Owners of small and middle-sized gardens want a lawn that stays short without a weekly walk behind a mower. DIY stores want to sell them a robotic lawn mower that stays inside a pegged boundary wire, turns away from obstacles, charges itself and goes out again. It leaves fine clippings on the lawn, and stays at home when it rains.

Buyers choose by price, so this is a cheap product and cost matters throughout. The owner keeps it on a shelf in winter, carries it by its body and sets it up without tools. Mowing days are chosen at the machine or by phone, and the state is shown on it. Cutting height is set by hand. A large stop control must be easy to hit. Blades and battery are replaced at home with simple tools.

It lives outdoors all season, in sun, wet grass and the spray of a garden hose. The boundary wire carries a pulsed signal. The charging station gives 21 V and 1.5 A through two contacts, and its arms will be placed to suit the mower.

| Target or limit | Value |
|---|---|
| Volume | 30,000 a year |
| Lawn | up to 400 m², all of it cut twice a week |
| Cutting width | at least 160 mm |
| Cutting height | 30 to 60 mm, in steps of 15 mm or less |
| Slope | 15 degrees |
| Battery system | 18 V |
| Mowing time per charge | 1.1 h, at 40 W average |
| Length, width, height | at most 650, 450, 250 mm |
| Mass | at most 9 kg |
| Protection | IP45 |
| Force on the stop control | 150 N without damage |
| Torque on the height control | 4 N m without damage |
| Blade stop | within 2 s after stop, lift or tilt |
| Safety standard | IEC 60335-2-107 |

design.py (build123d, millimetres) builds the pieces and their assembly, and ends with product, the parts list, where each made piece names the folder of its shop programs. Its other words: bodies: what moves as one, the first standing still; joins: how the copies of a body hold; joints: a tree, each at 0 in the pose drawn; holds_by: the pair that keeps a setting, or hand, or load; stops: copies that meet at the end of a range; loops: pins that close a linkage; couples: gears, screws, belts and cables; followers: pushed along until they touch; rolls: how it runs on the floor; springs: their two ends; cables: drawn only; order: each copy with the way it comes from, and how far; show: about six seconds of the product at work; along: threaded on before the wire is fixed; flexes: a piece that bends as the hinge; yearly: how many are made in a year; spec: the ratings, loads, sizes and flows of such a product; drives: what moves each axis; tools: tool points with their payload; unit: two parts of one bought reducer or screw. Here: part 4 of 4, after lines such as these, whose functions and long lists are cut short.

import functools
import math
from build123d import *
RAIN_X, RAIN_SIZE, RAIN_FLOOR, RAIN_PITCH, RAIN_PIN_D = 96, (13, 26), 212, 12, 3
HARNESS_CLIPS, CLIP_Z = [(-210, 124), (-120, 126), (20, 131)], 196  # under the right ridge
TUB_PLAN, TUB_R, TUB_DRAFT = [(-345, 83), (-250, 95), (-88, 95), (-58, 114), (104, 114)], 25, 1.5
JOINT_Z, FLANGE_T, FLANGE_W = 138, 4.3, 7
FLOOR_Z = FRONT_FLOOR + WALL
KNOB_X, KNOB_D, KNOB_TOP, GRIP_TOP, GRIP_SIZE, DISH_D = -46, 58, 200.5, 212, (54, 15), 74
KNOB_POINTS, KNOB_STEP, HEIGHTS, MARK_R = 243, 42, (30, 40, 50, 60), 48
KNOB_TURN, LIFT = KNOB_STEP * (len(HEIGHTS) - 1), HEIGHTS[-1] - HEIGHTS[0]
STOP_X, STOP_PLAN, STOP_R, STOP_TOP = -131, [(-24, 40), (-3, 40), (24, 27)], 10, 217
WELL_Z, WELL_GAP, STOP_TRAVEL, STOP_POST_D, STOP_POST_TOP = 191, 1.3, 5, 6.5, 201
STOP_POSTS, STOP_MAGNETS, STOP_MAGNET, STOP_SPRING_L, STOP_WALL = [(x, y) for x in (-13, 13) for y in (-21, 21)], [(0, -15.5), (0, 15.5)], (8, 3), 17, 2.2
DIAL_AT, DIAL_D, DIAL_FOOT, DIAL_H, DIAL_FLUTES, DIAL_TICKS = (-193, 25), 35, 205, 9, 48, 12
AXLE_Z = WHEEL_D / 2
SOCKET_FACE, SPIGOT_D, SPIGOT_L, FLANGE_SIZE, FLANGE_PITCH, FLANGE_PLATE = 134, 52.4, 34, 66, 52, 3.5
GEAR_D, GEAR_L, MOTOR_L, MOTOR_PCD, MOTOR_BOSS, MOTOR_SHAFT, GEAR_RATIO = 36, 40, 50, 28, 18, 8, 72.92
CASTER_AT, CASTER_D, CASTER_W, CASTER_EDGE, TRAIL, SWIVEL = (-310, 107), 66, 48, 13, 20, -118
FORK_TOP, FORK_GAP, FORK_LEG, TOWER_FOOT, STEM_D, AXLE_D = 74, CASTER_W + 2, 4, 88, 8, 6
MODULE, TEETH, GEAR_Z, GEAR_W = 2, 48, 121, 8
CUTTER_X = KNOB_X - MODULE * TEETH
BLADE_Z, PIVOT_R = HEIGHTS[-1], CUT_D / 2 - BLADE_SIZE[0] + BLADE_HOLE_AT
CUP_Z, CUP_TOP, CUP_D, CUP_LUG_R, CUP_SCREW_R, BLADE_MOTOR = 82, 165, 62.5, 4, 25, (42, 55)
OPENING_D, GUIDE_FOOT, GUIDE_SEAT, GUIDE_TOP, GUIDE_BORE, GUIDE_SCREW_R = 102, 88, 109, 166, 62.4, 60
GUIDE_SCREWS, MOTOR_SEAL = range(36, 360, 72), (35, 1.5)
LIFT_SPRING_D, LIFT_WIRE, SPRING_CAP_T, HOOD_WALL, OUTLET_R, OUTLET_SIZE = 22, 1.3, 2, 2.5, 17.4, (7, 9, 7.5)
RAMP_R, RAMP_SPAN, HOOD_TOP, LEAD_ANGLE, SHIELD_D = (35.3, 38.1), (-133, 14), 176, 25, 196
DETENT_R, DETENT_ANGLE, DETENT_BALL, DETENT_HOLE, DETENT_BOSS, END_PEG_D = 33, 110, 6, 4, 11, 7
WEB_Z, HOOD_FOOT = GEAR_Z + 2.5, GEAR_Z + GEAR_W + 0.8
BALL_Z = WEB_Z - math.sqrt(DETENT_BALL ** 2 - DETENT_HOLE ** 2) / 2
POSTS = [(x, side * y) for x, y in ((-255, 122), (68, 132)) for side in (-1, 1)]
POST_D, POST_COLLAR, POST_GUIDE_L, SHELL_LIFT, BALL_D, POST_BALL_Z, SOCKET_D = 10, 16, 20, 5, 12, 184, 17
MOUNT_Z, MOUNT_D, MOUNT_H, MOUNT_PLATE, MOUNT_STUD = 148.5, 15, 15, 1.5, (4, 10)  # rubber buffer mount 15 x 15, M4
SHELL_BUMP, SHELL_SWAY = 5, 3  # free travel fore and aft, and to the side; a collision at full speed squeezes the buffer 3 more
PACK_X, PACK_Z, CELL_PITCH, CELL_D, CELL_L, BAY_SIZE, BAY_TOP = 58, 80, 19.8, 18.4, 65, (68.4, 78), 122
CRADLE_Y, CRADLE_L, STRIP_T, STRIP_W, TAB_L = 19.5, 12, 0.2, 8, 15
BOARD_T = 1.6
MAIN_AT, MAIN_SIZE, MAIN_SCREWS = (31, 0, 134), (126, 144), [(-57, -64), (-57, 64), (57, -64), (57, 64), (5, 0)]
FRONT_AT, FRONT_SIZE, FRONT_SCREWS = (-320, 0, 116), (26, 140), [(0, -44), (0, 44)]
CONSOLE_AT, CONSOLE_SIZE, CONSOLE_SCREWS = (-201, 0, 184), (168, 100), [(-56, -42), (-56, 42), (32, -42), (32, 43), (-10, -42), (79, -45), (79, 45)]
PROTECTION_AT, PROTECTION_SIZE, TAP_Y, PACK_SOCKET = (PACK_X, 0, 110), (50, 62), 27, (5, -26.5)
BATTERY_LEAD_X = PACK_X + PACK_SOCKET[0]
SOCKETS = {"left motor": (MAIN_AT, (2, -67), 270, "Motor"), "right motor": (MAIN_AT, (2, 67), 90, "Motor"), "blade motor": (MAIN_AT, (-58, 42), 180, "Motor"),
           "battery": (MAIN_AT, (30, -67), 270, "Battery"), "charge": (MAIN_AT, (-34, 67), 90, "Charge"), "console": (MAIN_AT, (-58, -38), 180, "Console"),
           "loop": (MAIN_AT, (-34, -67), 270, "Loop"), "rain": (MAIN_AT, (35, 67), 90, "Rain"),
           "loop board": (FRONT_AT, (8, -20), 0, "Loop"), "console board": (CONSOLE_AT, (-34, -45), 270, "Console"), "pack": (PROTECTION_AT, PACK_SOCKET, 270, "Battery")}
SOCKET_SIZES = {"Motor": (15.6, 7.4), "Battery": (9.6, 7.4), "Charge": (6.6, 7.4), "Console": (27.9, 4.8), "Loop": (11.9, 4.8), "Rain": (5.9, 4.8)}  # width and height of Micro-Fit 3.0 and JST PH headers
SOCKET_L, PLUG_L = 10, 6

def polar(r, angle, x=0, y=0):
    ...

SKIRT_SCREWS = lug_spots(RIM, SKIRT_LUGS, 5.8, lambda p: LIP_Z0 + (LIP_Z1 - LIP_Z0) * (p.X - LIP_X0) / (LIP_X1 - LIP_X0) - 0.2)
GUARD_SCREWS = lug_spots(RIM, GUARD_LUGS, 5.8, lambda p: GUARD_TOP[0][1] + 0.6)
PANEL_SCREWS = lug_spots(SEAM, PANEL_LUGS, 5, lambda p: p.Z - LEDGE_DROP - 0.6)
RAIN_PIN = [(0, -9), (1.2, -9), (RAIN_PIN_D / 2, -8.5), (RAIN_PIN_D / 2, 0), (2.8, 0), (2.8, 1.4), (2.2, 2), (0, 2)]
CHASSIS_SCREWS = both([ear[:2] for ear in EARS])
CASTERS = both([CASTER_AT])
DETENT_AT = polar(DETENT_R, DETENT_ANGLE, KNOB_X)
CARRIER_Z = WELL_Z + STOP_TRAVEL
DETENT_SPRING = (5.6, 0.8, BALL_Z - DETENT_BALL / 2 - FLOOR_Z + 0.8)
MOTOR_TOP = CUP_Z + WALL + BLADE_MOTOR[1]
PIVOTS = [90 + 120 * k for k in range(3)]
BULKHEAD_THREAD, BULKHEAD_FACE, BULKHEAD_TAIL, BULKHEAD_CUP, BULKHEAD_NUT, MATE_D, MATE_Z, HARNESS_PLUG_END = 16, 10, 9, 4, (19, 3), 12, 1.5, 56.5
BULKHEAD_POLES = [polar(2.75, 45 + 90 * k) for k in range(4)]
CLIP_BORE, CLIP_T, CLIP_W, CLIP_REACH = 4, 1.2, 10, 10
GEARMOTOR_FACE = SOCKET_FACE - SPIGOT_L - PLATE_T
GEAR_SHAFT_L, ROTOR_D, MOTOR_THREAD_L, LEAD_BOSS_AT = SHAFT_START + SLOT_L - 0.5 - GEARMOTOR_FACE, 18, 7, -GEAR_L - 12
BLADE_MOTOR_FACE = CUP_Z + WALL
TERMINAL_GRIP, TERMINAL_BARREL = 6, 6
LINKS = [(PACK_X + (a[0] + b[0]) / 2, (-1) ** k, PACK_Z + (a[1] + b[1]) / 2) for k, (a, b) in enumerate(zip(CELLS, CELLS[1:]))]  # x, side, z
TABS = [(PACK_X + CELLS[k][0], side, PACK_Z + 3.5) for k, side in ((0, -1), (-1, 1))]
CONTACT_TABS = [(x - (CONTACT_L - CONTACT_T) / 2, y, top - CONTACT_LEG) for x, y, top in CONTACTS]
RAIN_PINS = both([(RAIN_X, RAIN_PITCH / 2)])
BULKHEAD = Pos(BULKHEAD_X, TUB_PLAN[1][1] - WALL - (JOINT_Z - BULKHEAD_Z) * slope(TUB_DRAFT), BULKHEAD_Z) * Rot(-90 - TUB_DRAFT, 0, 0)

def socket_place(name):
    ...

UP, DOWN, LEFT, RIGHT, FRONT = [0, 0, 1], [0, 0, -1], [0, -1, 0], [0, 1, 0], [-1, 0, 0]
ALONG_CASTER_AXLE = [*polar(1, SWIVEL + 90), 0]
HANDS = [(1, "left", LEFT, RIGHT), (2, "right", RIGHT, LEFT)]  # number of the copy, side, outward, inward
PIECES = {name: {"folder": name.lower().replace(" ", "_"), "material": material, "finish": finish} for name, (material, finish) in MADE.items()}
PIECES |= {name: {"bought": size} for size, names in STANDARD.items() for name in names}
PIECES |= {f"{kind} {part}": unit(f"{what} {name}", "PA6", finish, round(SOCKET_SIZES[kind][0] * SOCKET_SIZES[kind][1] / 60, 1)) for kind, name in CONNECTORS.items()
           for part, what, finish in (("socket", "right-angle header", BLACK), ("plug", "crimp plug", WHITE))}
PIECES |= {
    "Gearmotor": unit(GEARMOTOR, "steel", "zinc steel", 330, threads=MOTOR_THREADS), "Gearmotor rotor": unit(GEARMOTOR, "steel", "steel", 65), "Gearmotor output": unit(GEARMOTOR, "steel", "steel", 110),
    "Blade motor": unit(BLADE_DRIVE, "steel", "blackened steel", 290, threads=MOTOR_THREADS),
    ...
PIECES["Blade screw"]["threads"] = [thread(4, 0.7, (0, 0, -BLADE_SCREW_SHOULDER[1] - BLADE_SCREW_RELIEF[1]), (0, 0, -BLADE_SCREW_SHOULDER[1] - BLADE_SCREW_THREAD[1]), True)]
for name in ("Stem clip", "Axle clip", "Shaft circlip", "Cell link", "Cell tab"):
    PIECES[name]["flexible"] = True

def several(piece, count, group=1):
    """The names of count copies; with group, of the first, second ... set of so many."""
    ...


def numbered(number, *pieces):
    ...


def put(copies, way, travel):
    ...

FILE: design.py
def group(name, first, *steps):
    return {"group": name, "steps": [{"put": [first] if isinstance(first, str) else first}, *steps]}


def connector(name, part):
    kind = SOCKETS[name][3]
    return f"{kind} {part}-{[other for other in SOCKETS if SOCKETS[other][3] == kind].index(name) + 1}"


def mouth(name):
    return [round(v) for v in polar(1, SOCKETS[name][2])] + [0]


def plug_in(*names):
    return [put(connector(name, "plug"), mouth(name), 8) for name in names]


def lead_end(name, leaving=True, aside=0):
    """Where a lead leaves or enters its plug."""
    spot = (socket_place(name) * Pos(SOCKET_L / 2 + PLUG_L, aside, SOCKET_SIZES[SOCKETS[name][3]][1] / 2)).position
    return ["frame", [round(v, 1) for v in spot], [v if leaving else -v for v in mouth(name)]]


def via(*points, body="frame"):
    return [[body, [round(v, 1) for v in at], [round(v, 2) for v in way]] for at, way in points]


def cable(d, finish, *through):
    return {"d": d, "finish": finish, "through": list(through)}


BOARD_NAMES = {MAIN_AT: "Main board-1", FRONT_AT: "Loop board-1", CONSOLE_AT: "Console board-1", PROTECTION_AT: "Protection board-1"}
ON_MAIN = [name for name in SOCKETS if SOCKETS[name][0] == MAIN_AT]
POST_FEET = [copy for piece in ("Post foot", "Foot insert", "Post washer", "Post screw", "Mount lower plate", "Mount rubber") for copy in several(piece, 4)]
POST_BEND_Z = MOUNT_Z + MOUNT_H / 2
POST_BEND = round(math.degrees(math.asin(SHELL_BUMP / (POST_BALL_Z - POST_BEND_Z))), 1)
SHELL_PARTS = (numbered(1, "Shell", "Top panel", "Skirt", "Rear guard", "Contact holder") + several("Panel screw", len(PANEL_SCREWS)) + several("Skirt screw", len(SKIRT_SCREWS)) + several("Guard screw", len(GUARD_SCREWS))
               + [copy for piece in ("Shell magnet", "Holder screw", "Charging contact", "Contact terminal", "Rain pin", "Pin terminal") for copy in several(piece, 2)]
               + several("Harness clip", len(HARNESS_CLIPS)) + several("Clip screw", len(HARNESS_CLIPS)))
LEAD_Y, LEAD_Z, PLUG_Z = GEARMOTOR_FACE + LEAD_BOSS_AT, AXLE_Z + GEAR_D / 2 + 3.2, MAIN_AT[2] + BOARD_T + SOCKET_SIZES["Motor"][1] / 2
BOARD_PAD_Z = PROTECTION_AT[2] + BOARD_T
BATTERY_LOOP = [(0, -54, 115, LEFT), (1, -68, 101, DOWN), (1, -68, 96, DOWN), (0, -84, 80, LEFT), (-2, -100, 96, UP), (-2, -100, 124, UP), (-2, -85, PLUG_Z, RIGHT)]


CORE_D, BULKHEAD_OUT = 1.6, [0, *polar(1, -TUB_DRAFT)]
BULKHEAD_IN = [-v for v in BULKHEAD_OUT]


def at_pole(pole, z, way, share=1):
    """Where a core leaves the bulkhead's socket or its plug."""
    return via(((BULKHEAD * Pos(*(share * v for v in BULKHEAD_POLES[pole]), z)).position, way))


def in_clip(k, aside, way):
    x, y = HARNESS_CLIPS[k]
    return [((x + way * dx, y - CLIP_REACH + aside, CLIP_Z - CLIP_BORE / 2 - CLIP_T), (way, 0, 0)) for dx in (-CLIP_W / 2, CLIP_W / 2)]


def round_cup(angle, r, z, rise):
    """A point of the blade lead's slack coil above the motor."""
    return ((*polar(r, LEAD_ANGLE + angle, CUTTER_X), z), (*polar(1, LEAD_ANGLE + angle + 90), rise))


product = {
    "name": "Robotic lawn mower",
    "yearly": 30000,
    "pieces": PIECES,
    "bodies": {
        "frame": ["Tub-1"],
        "post feet": POST_FEET, **{f"post {k}": numbered(k, "Ball stud", "Stud insert", "Mount upper plate") for k in (1, 2, 3, 4)}, "shell": SHELL_PARTS + several("Post socket", 4) + several("Socket screw", 4),
        **{f"{side} wheel": numbered(k, "Gearmotor output", "Wheel shaft", "Shaft circlip", "Drive disc", "Wheel", "Tyre", "Wheel washer", "Wheel nut", "Hub cap") + several("Wheel bearing inner", 2, k) for k, side, _, _ in HANDS},
        **{f"{side} rotor": numbered(k, "Gearmotor rotor") for k, side, _, _ in HANDS},
        **{f"{side} caster": numbered(k, "Caster fork", "Caster stem", "Stem clip", "Caster axle", "Axle clip") + several("Caster bearing inner", 2, k) for k, side, _, _ in HANDS},
        **{f"{side} caster wheel": several("Caster half", 2, k) for k, side, _, _ in HANDS},
        "knob": numbered(1, "Height gear", "Height knob", "Knob screw", "Knob inlay"), "detent": ["Detent ball-1"], "drum": ["Cam drum-1"],
        "cup": numbered(1, "Motor cup", "Motor seal", "Blade motor", "Spring cap", "Blade shield") + several("Blade motor screw", 4) + several("Shield screw", 3),
        "cutter": numbered(1, "Blade rotor", "Blade hub", "Hub set screw", "Hub washer", "Hub screw", "Blade disc") + several("Disc screw", 3) + several("Insert", 3) + several("Blade screw", 3),
        **{f"blade {k}": numbered(k, "Blade") for k in (1, 2, 3)},
        "stop": numbered(1, "Stop carrier", "Stop button") + several("Stop magnet", 2), "dial": ["Encoder shaft-1", "Dial-1"]},
    "joins": [
        *[[copy, "Tub-1", "press"] for copy in several("Caster bearing outer", 4)],  # the fork's shoulder and the stem's clip hold each pair on its seats
        *[[copy, f"Drive flange-{k}", "press"] for k in (1, 2) for copy in several("Wheel bearing outer", 2, k)],  # and so do the shaft's collar and circlip
        *[join for k in (1, 2) for join in (
            [*numbered(k, "Caster stem", "Caster fork"), "press"], [f"Caster bearing inner-{2 * k}", f"Caster stem-{k}", "press"],  # the stem is ground to k5, and drawn at its nominal size
            [*several("Caster half", 2, k), "weld"], [f"Shell magnet-{k}", "Top panel-1", "glue"], [f"Stop magnet-{k}", "Stop carrier-1", "glue"], [*numbered(k, "Shaft seal", "Drive flange"), "press"],
            [*numbered(k, "Tyre", "Wheel"), "overmould"], [*numbered(k, "Hub cap", "Wheel"), "snap"], [f"Charging contact-{k}", "Contact holder-1", "snap"], [f"Rain pin-{k}", "Top panel-1", "press"],
            [*numbered(k, "Contact terminal", "Charging contact"), "press"], [*numbered(k, "Pin terminal", "Rain pin"), "press"])],  # both receptacles spring open, and pull off by hand
        *[join for k in (1, 2, 3, 4) for join in (
            [*numbered(k, "Foot insert", "Post foot"), "press"], [*numbered(k, "Stud insert", "Ball stud"), "press"],  # the knurled inserts are melted in
            [f"Key switch-{k}", "Console board-1", "solder"], [f"Cell link-{k}", f"Cell-{k}", "weld"], [f"Cell link-{k}", f"Cell-{k + 1}", "weld"])],
        ["Cell tab-1", "Cell-1", "weld"], ["Cell tab-2", "Cell-5", "weld"], *[[cell, cradle, "glue"] for cell in several("Cell", 5) for cradle in several("Cell cradle", 2)],
        *[[*numbered(k, "Cell ring", "Cell"), "glue"] for k in range(1, 6)], ["Thermistor-1", "Cell-4", "glue"], ["Thermistor-1", "Protection board-1", "solder"],
        ["Battery lid-1", "Battery case-1", "weld"],  # the pack is unplugged and changed as a whole
        ["Battery pad-1", "Hatch-1", "glue"], ["Hatch gasket-1", "Hatch-1", "glue"], *[[copy, "Blade disc-1", "press"] for copy in several("Insert", 3)],  # the knurled inserts are melted in
        ["Stop button-1", "Stop carrier-1", "snap"], ["Knob inlay-1", "Height knob-1", "glue"], ["Dial-1", "Encoder shaft-1", "press"],
        ["Vent-1", "Cover-1", "glue"], ["Lens-1", "Cover-1", "glue"], ["Key film-1", "Cover-1", "glue"], ["Display-1", "Console board-1", "solder"], ["Encoder body-1", "Console board-1", "solder"],
        *[[connector(name, "socket"), BOARD_NAMES[at], "solder"] for name, (at, *_) in SOCKETS.items()],
        *[[connector(name, "plug"), connector(name, "socket"), "press"] for name in SOCKETS]],  # the plugs slide in and latch
    "joints": [
        *[joint for (k, side, out, _), (x, y) in zip(HANDS, CASTERS) for joint in (
            {"name": f"{side} wheel", "type": "hinge", "on": "frame", "moves": f"{side} wheel", "at": [0, out[1] * SOCKET_FACE, AXLE_Z], "axis": LEFT},
            {"name": f"{side} rotor", "type": "hinge", "on": "frame", "moves": f"{side} rotor", "at": [0, out[1] * LEAD_Y, AXLE_Z], "axis": LEFT},
            {"name": f"{side} caster", "type": "hinge", "on": "frame", "moves": f"{side} caster", "at": [x, y, TOWER_FOOT], "axis": UP},
            {"name": f"{side} caster wheel", "type": "hinge", "on": f"{side} caster", "moves": f"{side} caster wheel", "at": [*polar(TRAIL, SWIVEL, x, y), CASTER_D / 2], "axis": [*polar(1, SWIVEL - 90), 0]})],
        {"name": "height knob", "type": "hinge", "on": "frame", "moves": "knob", "at": [KNOB_X, 0, GEAR_Z], "axis": UP, "range": [-KNOB_TURN, 0], "holds_by": ["Detent ball-1", "Height gear-1"]},
        {"name": "detent", "type": "slide", "on": "frame", "moves": "detent", "at": [*DETENT_AT, BALL_Z], "axis": UP, "range": [round(WEB_Z - DETENT_BALL / 2 - BALL_Z, 2), 0]},
        {"name": "cam drum", "type": "hinge", "on": "frame", "moves": "drum", "at": [CUTTER_X, 0, GEAR_Z], "axis": UP},
        {"name": "cutter lift", "type": "slide", "on": "frame", "moves": "cup", "at": [CUTTER_X, 0, GEAR_Z], "axis": UP, "range": [-LIFT, 0]},
        {"name": "cutter", "type": "hinge", "on": "cup", "moves": "cutter", "at": [CUTTER_X, 0, BLADE_MOTOR_FACE], "axis": UP},
        *[{"name": f"blade {k}", "type": "hinge", "on": "cutter", "moves": f"blade {k}", "at": [*polar(PIVOT_R, a, CUTTER_X), BLADE_Z], "axis": UP} for k, a in enumerate(PIVOTS, 1)],
        {"name": "shell lift", "type": "slide", "on": "frame", "moves": "post feet", "at": [*POSTS[0], JOINT_Z], "axis": UP, "range": [0, SHELL_LIFT], "holds_by": "hand"},
        {"name": "shell bump", "type": "hinge", "on": "post feet", "moves": "post 1", "at": [*POSTS[0], POST_BEND_Z], "axis": RIGHT, "range": [-POST_BEND, POST_BEND], "flexes": "Mount rubber-1"},
        *[{"name": f"post {k}", "type": "hinge", "on": "post feet", "moves": f"post {k}", "at": [*POSTS[k - 1], POST_BEND_Z], "axis": RIGHT, "range": [-POST_BEND, POST_BEND], "flexes": f"Mount rubber-{k}"} for k in (2, 3, 4)],
        {"name": "shell socket", "type": "hinge", "on": "post 1", "moves": "shell", "at": [*POSTS[0], POST_BALL_Z], "axis": RIGHT},
        {"name": "stop", "type": "slide", "on": "frame", "moves": "stop", "at": [STOP_X + STOP_POSTS[0][0], STOP_POSTS[0][1], CARRIER_Z], "axis": UP, "range": [-STOP_TRAVEL, 0]},
        {"name": "dial", "type": "hinge", "on": "frame", "moves": "dial", "at": [*DIAL_AT, DIAL_FOOT], "axis": UP}],
    "stops": [{"joint": "height knob", "at": 0, "between": ["Height gear-1", "Tub-1"]}, {"joint": "height knob", "at": -KNOB_TURN, "between": ["Height gear-1", "Tub-1"]},
              {"joint": "shell lift", "at": 0, "between": ["Post foot-1", "Tub-1"]}, {"joint": "shell lift", "at": SHELL_LIFT, "between": ["Post washer-1", "Tub-1"]},
              {"joint": "shell bump", "at": POST_BEND, "between": ["Skirt-1", "Buffer-1"]}, {"joint": "shell bump", "at": -POST_BEND, "between": ["Rear guard-1", "Buffer-2"]},
              {"joint": "stop", "at": 0, "between": ["Stop carrier-1", "Stop washer-1"]}, {"joint": "stop", "at": -STOP_TRAVEL, "between": ["Stop carrier-1", "Cover-1"]}],
    "loops": [{"between": ["shell", f"post {k}"], "type": "ball", "at": [*POSTS[k - 1], POST_BALL_Z], "axis": RIGHT} for k in (2, 3, 4)],
    "couples": [{"follows": "cam drum", "drive": "height knob", "ratio": -1, "between": ["Cam drum-1", "Height gear-1"]},
                *[{"follows": f"{side} rotor", "drive": f"{side} wheel", "ratio": GEAR_RATIO, "between": numbered(k, "Gearmotor rotor", "Gearmotor output"), "unit": True} for k, side, _, _ in HANDS]],
    "followers": [{"joint": "cutter lift", "between": ["Motor cup-1", "Cam drum-1"], "toward": -1}, {"joint": "detent", "between": ["Detent ball-1", "Height gear-1"], "toward": 1}],
    "springs": [{"copy": "Stop spring-1", "from": ["frame", [STOP_X, 0, WELL_Z]], "to": ["stop", [STOP_X, 0, WELL_Z + STOP_SPRING_L]]},
                {"copy": "Detent spring-1", "from": ["frame", [*DETENT_AT, FLOOR_Z]], "to": ["detent", [*DETENT_AT, FLOOR_Z + DETENT_SPRING[2]]]},
                {"copy": "Lift spring-1", "from": ["cup", [CUTTER_X, 0, MOTOR_TOP + SPRING_CAP_T]], "to": ["frame", [CUTTER_X, 0, HOOD_TOP - HOOD_WALL]]},
                {"copy": "Bellows-1", "from": ["frame", [CUTTER_X, 0, FLOOR_Z]], "to": ["cup", [CUTTER_X, 0, CUP_Z]]}],
    "rolls": {"along": FRONT, "wheels": [*[[f"{side} wheel", f"Tyre-{k}"] for k, side, _, _ in HANDS], *[[f"{side} caster wheel", *several("Caster half", 2, k)] for k, side, _, _ in HANDS]]},
    "drives": [*[{"joint": f"{side} wheel", "by": numbered(k, "Gearmotor", "Gearmotor output"), "rated": 2.35, "peak": 5, "speed": 216} for k, side, _, _ in HANDS],
               {"joint": "cutter", "by": ["Blade motor-1", "Blade rotor-1"], "rated": 0.2, "peak": 0.4, "speed": 17100}],
    "tools": [{"on": "Blade disc-1", "at": [CUTTER_X, 0, BLADE_Z], "payload_kg": 0}],
    # Battery rail, 18 V (15 to 21), 12 A peak: five cells -> tabs and taps -> protection board (fuse, switches, a thermistor on a cell) -> battery lead, plugged at both ends, with a loop that lets the pack out of its bay -> main board.
    # System rail, 18 V 0.5 A: from the battery rail through a latch that the power key or the dock closes and the controller holds; switched off, the mower draws only leakage.
    # Drive rail, 18 V: from the battery rail through a switch that is closed only while both stop lines and the controller's run line are high; the controller drops that line until the start key is pressed.
    # It feeds three bridges; each motor's lead carries its three phases (wheels 2.5 A peak, blade 7 A) and its Hall sensors. The motors brake electrically:
    # with the switch open, 330 ohms from the system rail keep the bridges awake to short the windings, and pass too little to drive a motor.
    # Logic rails, 5 V 1 A from a step-down converter on the system rail and 3.3 V 0.6 A: controller, tilt sensor, rear lift sensor and buzzer on the main board;
    # radio module (Wi-Fi, Bluetooth), display, keys, dial, the two stop sensors and the front bump and lift sensor by the console harness; the two boundary coils by the loop harness; the rain pins by their pair.
    # Both harnesses run pin to pin. Either shell magnet rising 2 stops the blades.
    # Charge rail, 21 V 1.5 A: dock -> charging contacts -> charge pair -> fuse and diode on the main board -> battery rail.
    # The charge and rain pairs belong to the shell, and meet the chassis at one sealed plug that is reached from below. They share a sleeve, not drawn, and a motor's or the battery's cores are drawn as one
    "cables": [
        *[cable(5, "black rubber", *via(((0, out[1] * LEAD_Y, LEAD_Z), out), ((0, out[1] * 76, LEAD_Z + 2), out), ((16.5, out[1] * 95, (LEAD_Z + PLUG_Z) / 2), (0.9, 0, 0.42))), lead_end(f"{side} motor", False))
          for _, side, out, _ in HANDS],
        cable(5, "black rubber", *via(round_cup(15, 18, MOTOR_TOP + 4.8, 0), round_cup(90, 21, MOTOR_TOP + 7.5, 0.2), body="cup"),
              *via(round_cup(180, 21, MOTOR_TOP + 15, 0.3), ((*polar(18, LEAD_ANGLE + 285, CUTTER_X), MOTOR_TOP + 24), (*polar(1, LEAD_ANGLE + 24), 0.25)), ((*polar(34, LEAD_ANGLE, CUTTER_X), GUIDE_TOP + 3.5), (*polar(1, LEAD_ANGLE + 8), 0)),
                   ((*polar(50, LEAD_ANGLE + 1, CUTTER_X), GUIDE_TOP + 3.5), (*polar(1, LEAD_ANGLE), 0))), lead_end("blade motor", False)),
        cable(4, "red rubber", lead_end("pack"), *via(*[((BATTERY_LEAD_X + x, y, z), way) for x, y, z, way in BATTERY_LOOP]), lead_end("battery", False)),
        *[cable(1, "grey plastic", lead_end("console", aside=2 * k), *via(((-100, -58 - 1.5 * k, 148), FRONT), ((-150, -62 - 1.5 * k, 148), FRONT), ((-212, -63, 156 + 1.5 * k), FRONT), ((-235 + 2 * k, -63, 180), UP)), lead_end("console board", False, 2 * k))
          for k in range(-6, 7)],
        *[cable(1, "grey plastic", lead_end("loop", aside=2 * k), *via(((-14, -87 - 1.5 * k, 140), FRONT), ((-90, -76 - 1.5 * k, 139), FRONT), ((-170, -72 - 1.5 * k, 132), FRONT), ((-250, -50, 124 + 1.5 * k), (-1, 0.4, 0))), lead_end("loop board", False, 2 * k))
          for k in range(-2, 3)],
        *[cable(CORE_D, colour, *at_pole(pole, -BULKHEAD_TAIL - BULKHEAD_CUP, BULKHEAD_IN), *via(((-150, 66 + aside, z), (1, 0, 0.1)), ((-90, 78 + aside, z + 20), (1, 0.3, 0.2)), *run), lead_end(name, False, -aside))
          for name, z, run, cores in (("charge", 124, [((-18, 93, 142), (1, 0, 0))], ((1, "red rubber", -1.5), (0, "black rubber", 1.5))), ("rain", 128, [((0, 100, 151), (1, 0, 0)), ((50, 96, 145), (1, -0.1, -0.2))], ((2, "white rubber", -1), (3, "white rubber", 1))))
          for pole, colour, aside in cores],
        *[cable(CORE_D, colour, *at_pole(pole, HARNESS_PLUG_END, BULKHEAD_OUT, 0.45), *via(((-167, 161 + aside, 133), UP)),
                *via(((-176, 138 + aside, 168), (-0.4, -0.6, 0.7)), *in_clip(0, aside, -1), ((-237, 135 + aside, 165), DOWN), ((-262, 142 + 3 * aside, 119), FRONT), ((x, y, 131), UP), ((x, y, z - TERMINAL_BARREL), UP), body="shell"))
          for pole, colour, aside, (x, y, z) in zip((1, 0), ("red rubber", "black rubber"), (-0.9, 0.9), CONTACT_TABS)],
        *[cable(CORE_D, "white rubber", *at_pole(pole, HARNESS_PLUG_END, BULKHEAD_OUT, 0.45), *via(((-163, 159 + aside, 133), UP)),
                *via(((-154, 138 + aside, 168), (0.4, -0.6, 0.7)), *in_clip(1, aside, 1), *in_clip(2, aside, 1), ((66, 92 + aside, 186), (0.7, -0.7, -0.1)), ((x + 2 * aside, y + 18, 179), LEFT),
                     ((x, y, RAIN_FLOOR + RAIN_PIN[0][1] - TERMINAL_BARREL), UP), body="shell")) for pole, aside, (x, y) in zip((2, 3), (-0.9, 0.9), RAIN_PINS)],
        *[cable(d, "red rubber" if side > 0 else "black rubber", *via(((x, side * (CELL_L / 2 + STRIP_T + d / 2), z), UP), ((x, side * (CELL_L / 2 + STRIP_T + d / 2), BOARD_PAD_Z - 3), UP), ((x, side * TAP_Y, BOARD_PAD_Z + d / 2 + 1.8), (0, -side, 0))))
          for d, spots in ((1, LINKS), (1.6, TABS)) for x, side, z in spots]],
    "order": [
        {"put": ["Tub-1"]},
        put("Bulkhead socket-1", BULKHEAD_IN, 15), put("Bulkhead nut-1", BULKHEAD_OUT, 12), put(several("Buffer", 2), DOWN, 25), put(several("Buffer washer", 2), DOWN, 10), put(several("Buffer screw", 2), DOWN, 20),
        *[step for k, side, out, inward in HANDS for step in (
            put(numbered(2 * k - 1, "Caster bearing outer", "Caster bearing inner"), DOWN, 15), put(numbered(2 * k, "Caster bearing outer", "Caster bearing inner"), UP, 15),
            group(f"{side} caster wheel", f"Caster half-{2 * k - 1}", put(f"Caster half-{2 * k}", ALONG_CASTER_AXLE, 10)),
            group(f"{side} caster", f"Caster fork-{k}", put(f"Caster stem-{k}", DOWN, 80), put(f"@{side} caster wheel", DOWN, 60), put(f"Caster axle-{k}", ALONG_CASTER_AXLE, 70), put(f"Axle clip-{k}", [*polar(-1, SWIVEL), 0], 15)),
            put(f"@{side} caster", DOWN, 70), put(f"Stem clip-{k}", FRONT, 15),
            group(f"{side} gearmotor", numbered(k, "Gearmotor", "Gearmotor rotor", "Gearmotor output"), put(f"Motor plate-{k}", out, 25), put(several("Gearmotor screw", 4, k), out, 15)),
            group(f"{side} drive", f"Drive flange-{k}", put(numbered(2 * k - 1, "Wheel bearing outer", "Wheel bearing inner"), inward, 30), put(numbered(2 * k, "Wheel bearing outer", "Wheel bearing inner"), out, 25),
                  put(f"Wheel shaft-{k}", inward, 90), put(f"Shaft circlip-{k}", out, 50), put(f"Shaft seal-{k}", out, 50), put(f"Flange seal-{k}", inward, 40),
                  put(f"@{side} gearmotor", inward, 20), put(several("Plate screw", 4, k), inward, 105)),
            put(f"@{side} drive", out, 135), put(several("Flange screw", 4, k), out, 25))],
        put("Detent spring-1", UP, 25), put("Detent ball-1", UP, 15), put("Bellows-1", UP, 60), put("Cutter guide-1", UP, 60), put("Height gear-1", UP, 40), put("Cam drum-1", UP, 70),
        group("cup", "Motor cup-1", put("Motor seal-1", UP, 90), put(["Blade motor-1", "Blade rotor-1"], UP, 105), put(several("Blade motor screw", 4), DOWN, 15), put("Blade hub-1", DOWN, 25),
              put("Hub washer-1", DOWN, 10), put("Hub screw-1", DOWN, 15), put("Hub set screw-1", RIGHT, 15)),
        put("@cup", UP, 110), put("Spring cap-1", UP, 50), put("Lift spring-1", UP, 50), put("Cutter hood-1", UP, 100), put(several("Hood screw", len(GUIDE_SCREWS)), UP, 40),
        group("loop board", "Loop board-1", put(connector("loop board", "socket"), UP, 10)), put("@loop board", UP, 40), put(several("Loop board screw", 2), UP, 15),
        group("main board", "Main board-1", put([connector(name, "socket") for name in ON_MAIN], UP, 10)), put("@main board", UP, 20), put(several("Main board screw", 5), UP, 15),

        group("protection board", "Protection board-1", put(connector("pack", "socket"), UP, 10), put("Thermistor-1", DOWN, 10)),
        group("battery", "Cell cradle-1", put(several("Cell", 5), RIGHT, 20), put("@protection board", RIGHT, 20), put("Cell cradle-2", RIGHT, 20),
              put(several("Cell ring", 5)[::2], RIGHT, 10), put(several("Cell ring", 5)[1::2], LEFT, 10), put(["Cell link-1", "Cell link-3", "Cell tab-2"], RIGHT, 10), put(["Cell link-2", "Cell link-4", "Cell tab-1"], LEFT, 10),
              put("Battery case-1", UP, 60), put("Battery lid-1", DOWN, 10), *plug_in("pack")),
        put("@battery", DOWN, 65), group("hatch", "Hatch-1", put("Battery pad-1", UP, 10), put("Hatch gasket-1", UP, 15)), put("@hatch", DOWN, 15), put(several("Hatch screw", 4), DOWN, 25),
        *plug_in(*ON_MAIN, "loop board"), put("Rim seal-1", UP, 10),
        group("console board", "Console board-1", put([*several("Key switch", 4), connector("console board", "socket")], UP, 10), put(["Display-1", "Display digits-1"], UP, 10), put(["Encoder body-1", "Encoder shaft-1"], UP, 10), *plug_in("console board")),
        group("stop carrier", "Stop carrier-1", put(several("Stop magnet", 2), UP, 10)),
        group("cover", "Cover-1", put("Vent-1", UP, 10), put("Keypad-1", UP, 10), put("Lens-1", UP, 10), put("Key film-1", UP, 10), put(["Dial seal-1", "Knob seal-1"], DOWN, 15),
              put("@console board", DOWN, 80), put(several("Console screw", len(CONSOLE_SCREWS)), DOWN, 15), put("Dial-1", UP, 15),
              put("Stop spring-1", UP, 20), put("@stop carrier", UP, 25), put(several("Stop washer", len(STOP_POSTS)), UP, 10), put(several("Stop screw", len(STOP_POSTS)), UP, 20), put("Stop button-1", UP, 20)),
        put("@cover", UP, 80), put(several("Cover screw", len(CHASSIS_SCREWS)), UP, 25), put("Height knob-1", UP, 20), put("Knob screw-1", UP, 15), put("Knob inlay-1", UP, 10),
        *[step for k, side, out, _ in HANDS for step in (  # the tyre isn't pushed on but moulded over the wheel
            put(f"Drive disc-{k}", out, 40), group(f"{side} wheel", f"Wheel-{k}", put(f"Tyre-{k}", out, 40)), put(f"@{side} wheel", out, 45), put(f"Wheel washer-{k}", out, 20), put(f"Wheel nut-{k}", out, 20), put(f"Hub cap-{k}", out, 25))],
        put("Blade shield-1", DOWN, 30), put(several("Shield screw", 3), DOWN, 20),
        group("disc", "Blade disc-1", put(several("Insert", 3), DOWN, 10), put(several("Blade", 3), DOWN, 10), put(several("Blade screw", 3), DOWN, 15)), put("@disc", DOWN, 25), put(several("Disc screw", 3), DOWN, 15),
        *[step for k in (1, 2, 3, 4) for step in (
            group(f"stud {k}", f"Ball stud-{k}", put(f"Stud insert-{k}", DOWN, 10)),
            group(f"post {k}", f"Post foot-{k}", put(f"Foot insert-{k}", UP, 10), put(numbered(k, "Mount lower plate", "Mount rubber", "Mount upper plate"), UP, 15), put(f"@stud {k}", UP, 15)), put(f"@post {k}", UP, 30))],
        put(several("Post washer", 4), DOWN, 10), put(several("Post screw", 4), DOWN, 20),
        group("top panel", "Top panel-1", put(several("Shell magnet", 2), DOWN, 10), put(several("Rain pin", 2), UP, 15), put(several("Pin terminal", 2), DOWN, 10)),
        group("contacts", "Contact holder-1", put(several("Charging contact", 2), UP, 20), put(several("Contact terminal", 2), DOWN, 35)),
        group("shell", "Shell-1", put(several("Post socket", 4), DOWN, 15), put(several("Socket screw", 4), DOWN, 30), put("@top panel", UP, 65), put(several("Panel screw", len(PANEL_SCREWS)), DOWN, 15), put("@contacts", DOWN, 45), put(several("Holder screw", 2), DOWN, 15),
              put(several("Harness clip", len(HARNESS_CLIPS)), DOWN, 15), put(several("Clip screw", len(HARNESS_CLIPS)), DOWN, 15),
              put("Skirt-1", DOWN, 30), put(several("Skirt screw", len(SKIRT_SCREWS)), DOWN, 15), put("Rear guard-1", DOWN, 30), put(several("Guard screw", len(GUARD_SCREWS)), DOWN, 15)),
        put("@shell", UP, 200), put("Harness plug-1", BULKHEAD_OUT, 12)],
    "show": [{"move": {"height knob": -2 * KNOB_STEP, "dial": 90}, "seconds": 1.2}, {"move": {"roll": 80, "left caster": -SWIVEL, "right caster": -SWIVEL, "cutter": -720}, "seconds": 0.8},
             {"move": {"roll": 560, "cutter": -2880}, "seconds": 2, "steady": True}, {"move": {"shell bump": POST_BEND, "cutter": -3240}, "seconds": 0.3},
             {"move": {"shell bump": 0, "roll": 400, "left caster": 90 - SWIVEL, "right caster": 90 - SWIVEL, "cutter": -4320}, "seconds": 1}, {"move": {"stop": -STOP_TRAVEL}, "seconds": 0.3},
             {"move": {"stop": 0, "height knob": 0, "shell lift": SHELL_LIFT}, "seconds": 0.9}],
    "spec": {"grams": 7500, "volts": 18, "watts": 40, "ip": 45, "run_hours": 1.1,
             "work": [{"drive": "height knob", "by": "hand", "out": "cutter lift", "travel": LIFT}],
             "loads": [{"joint": "height knob", "newton_metres": 4}, {"on": "Stop button-1", "newtons": 150, "way": DOWN}]},
}
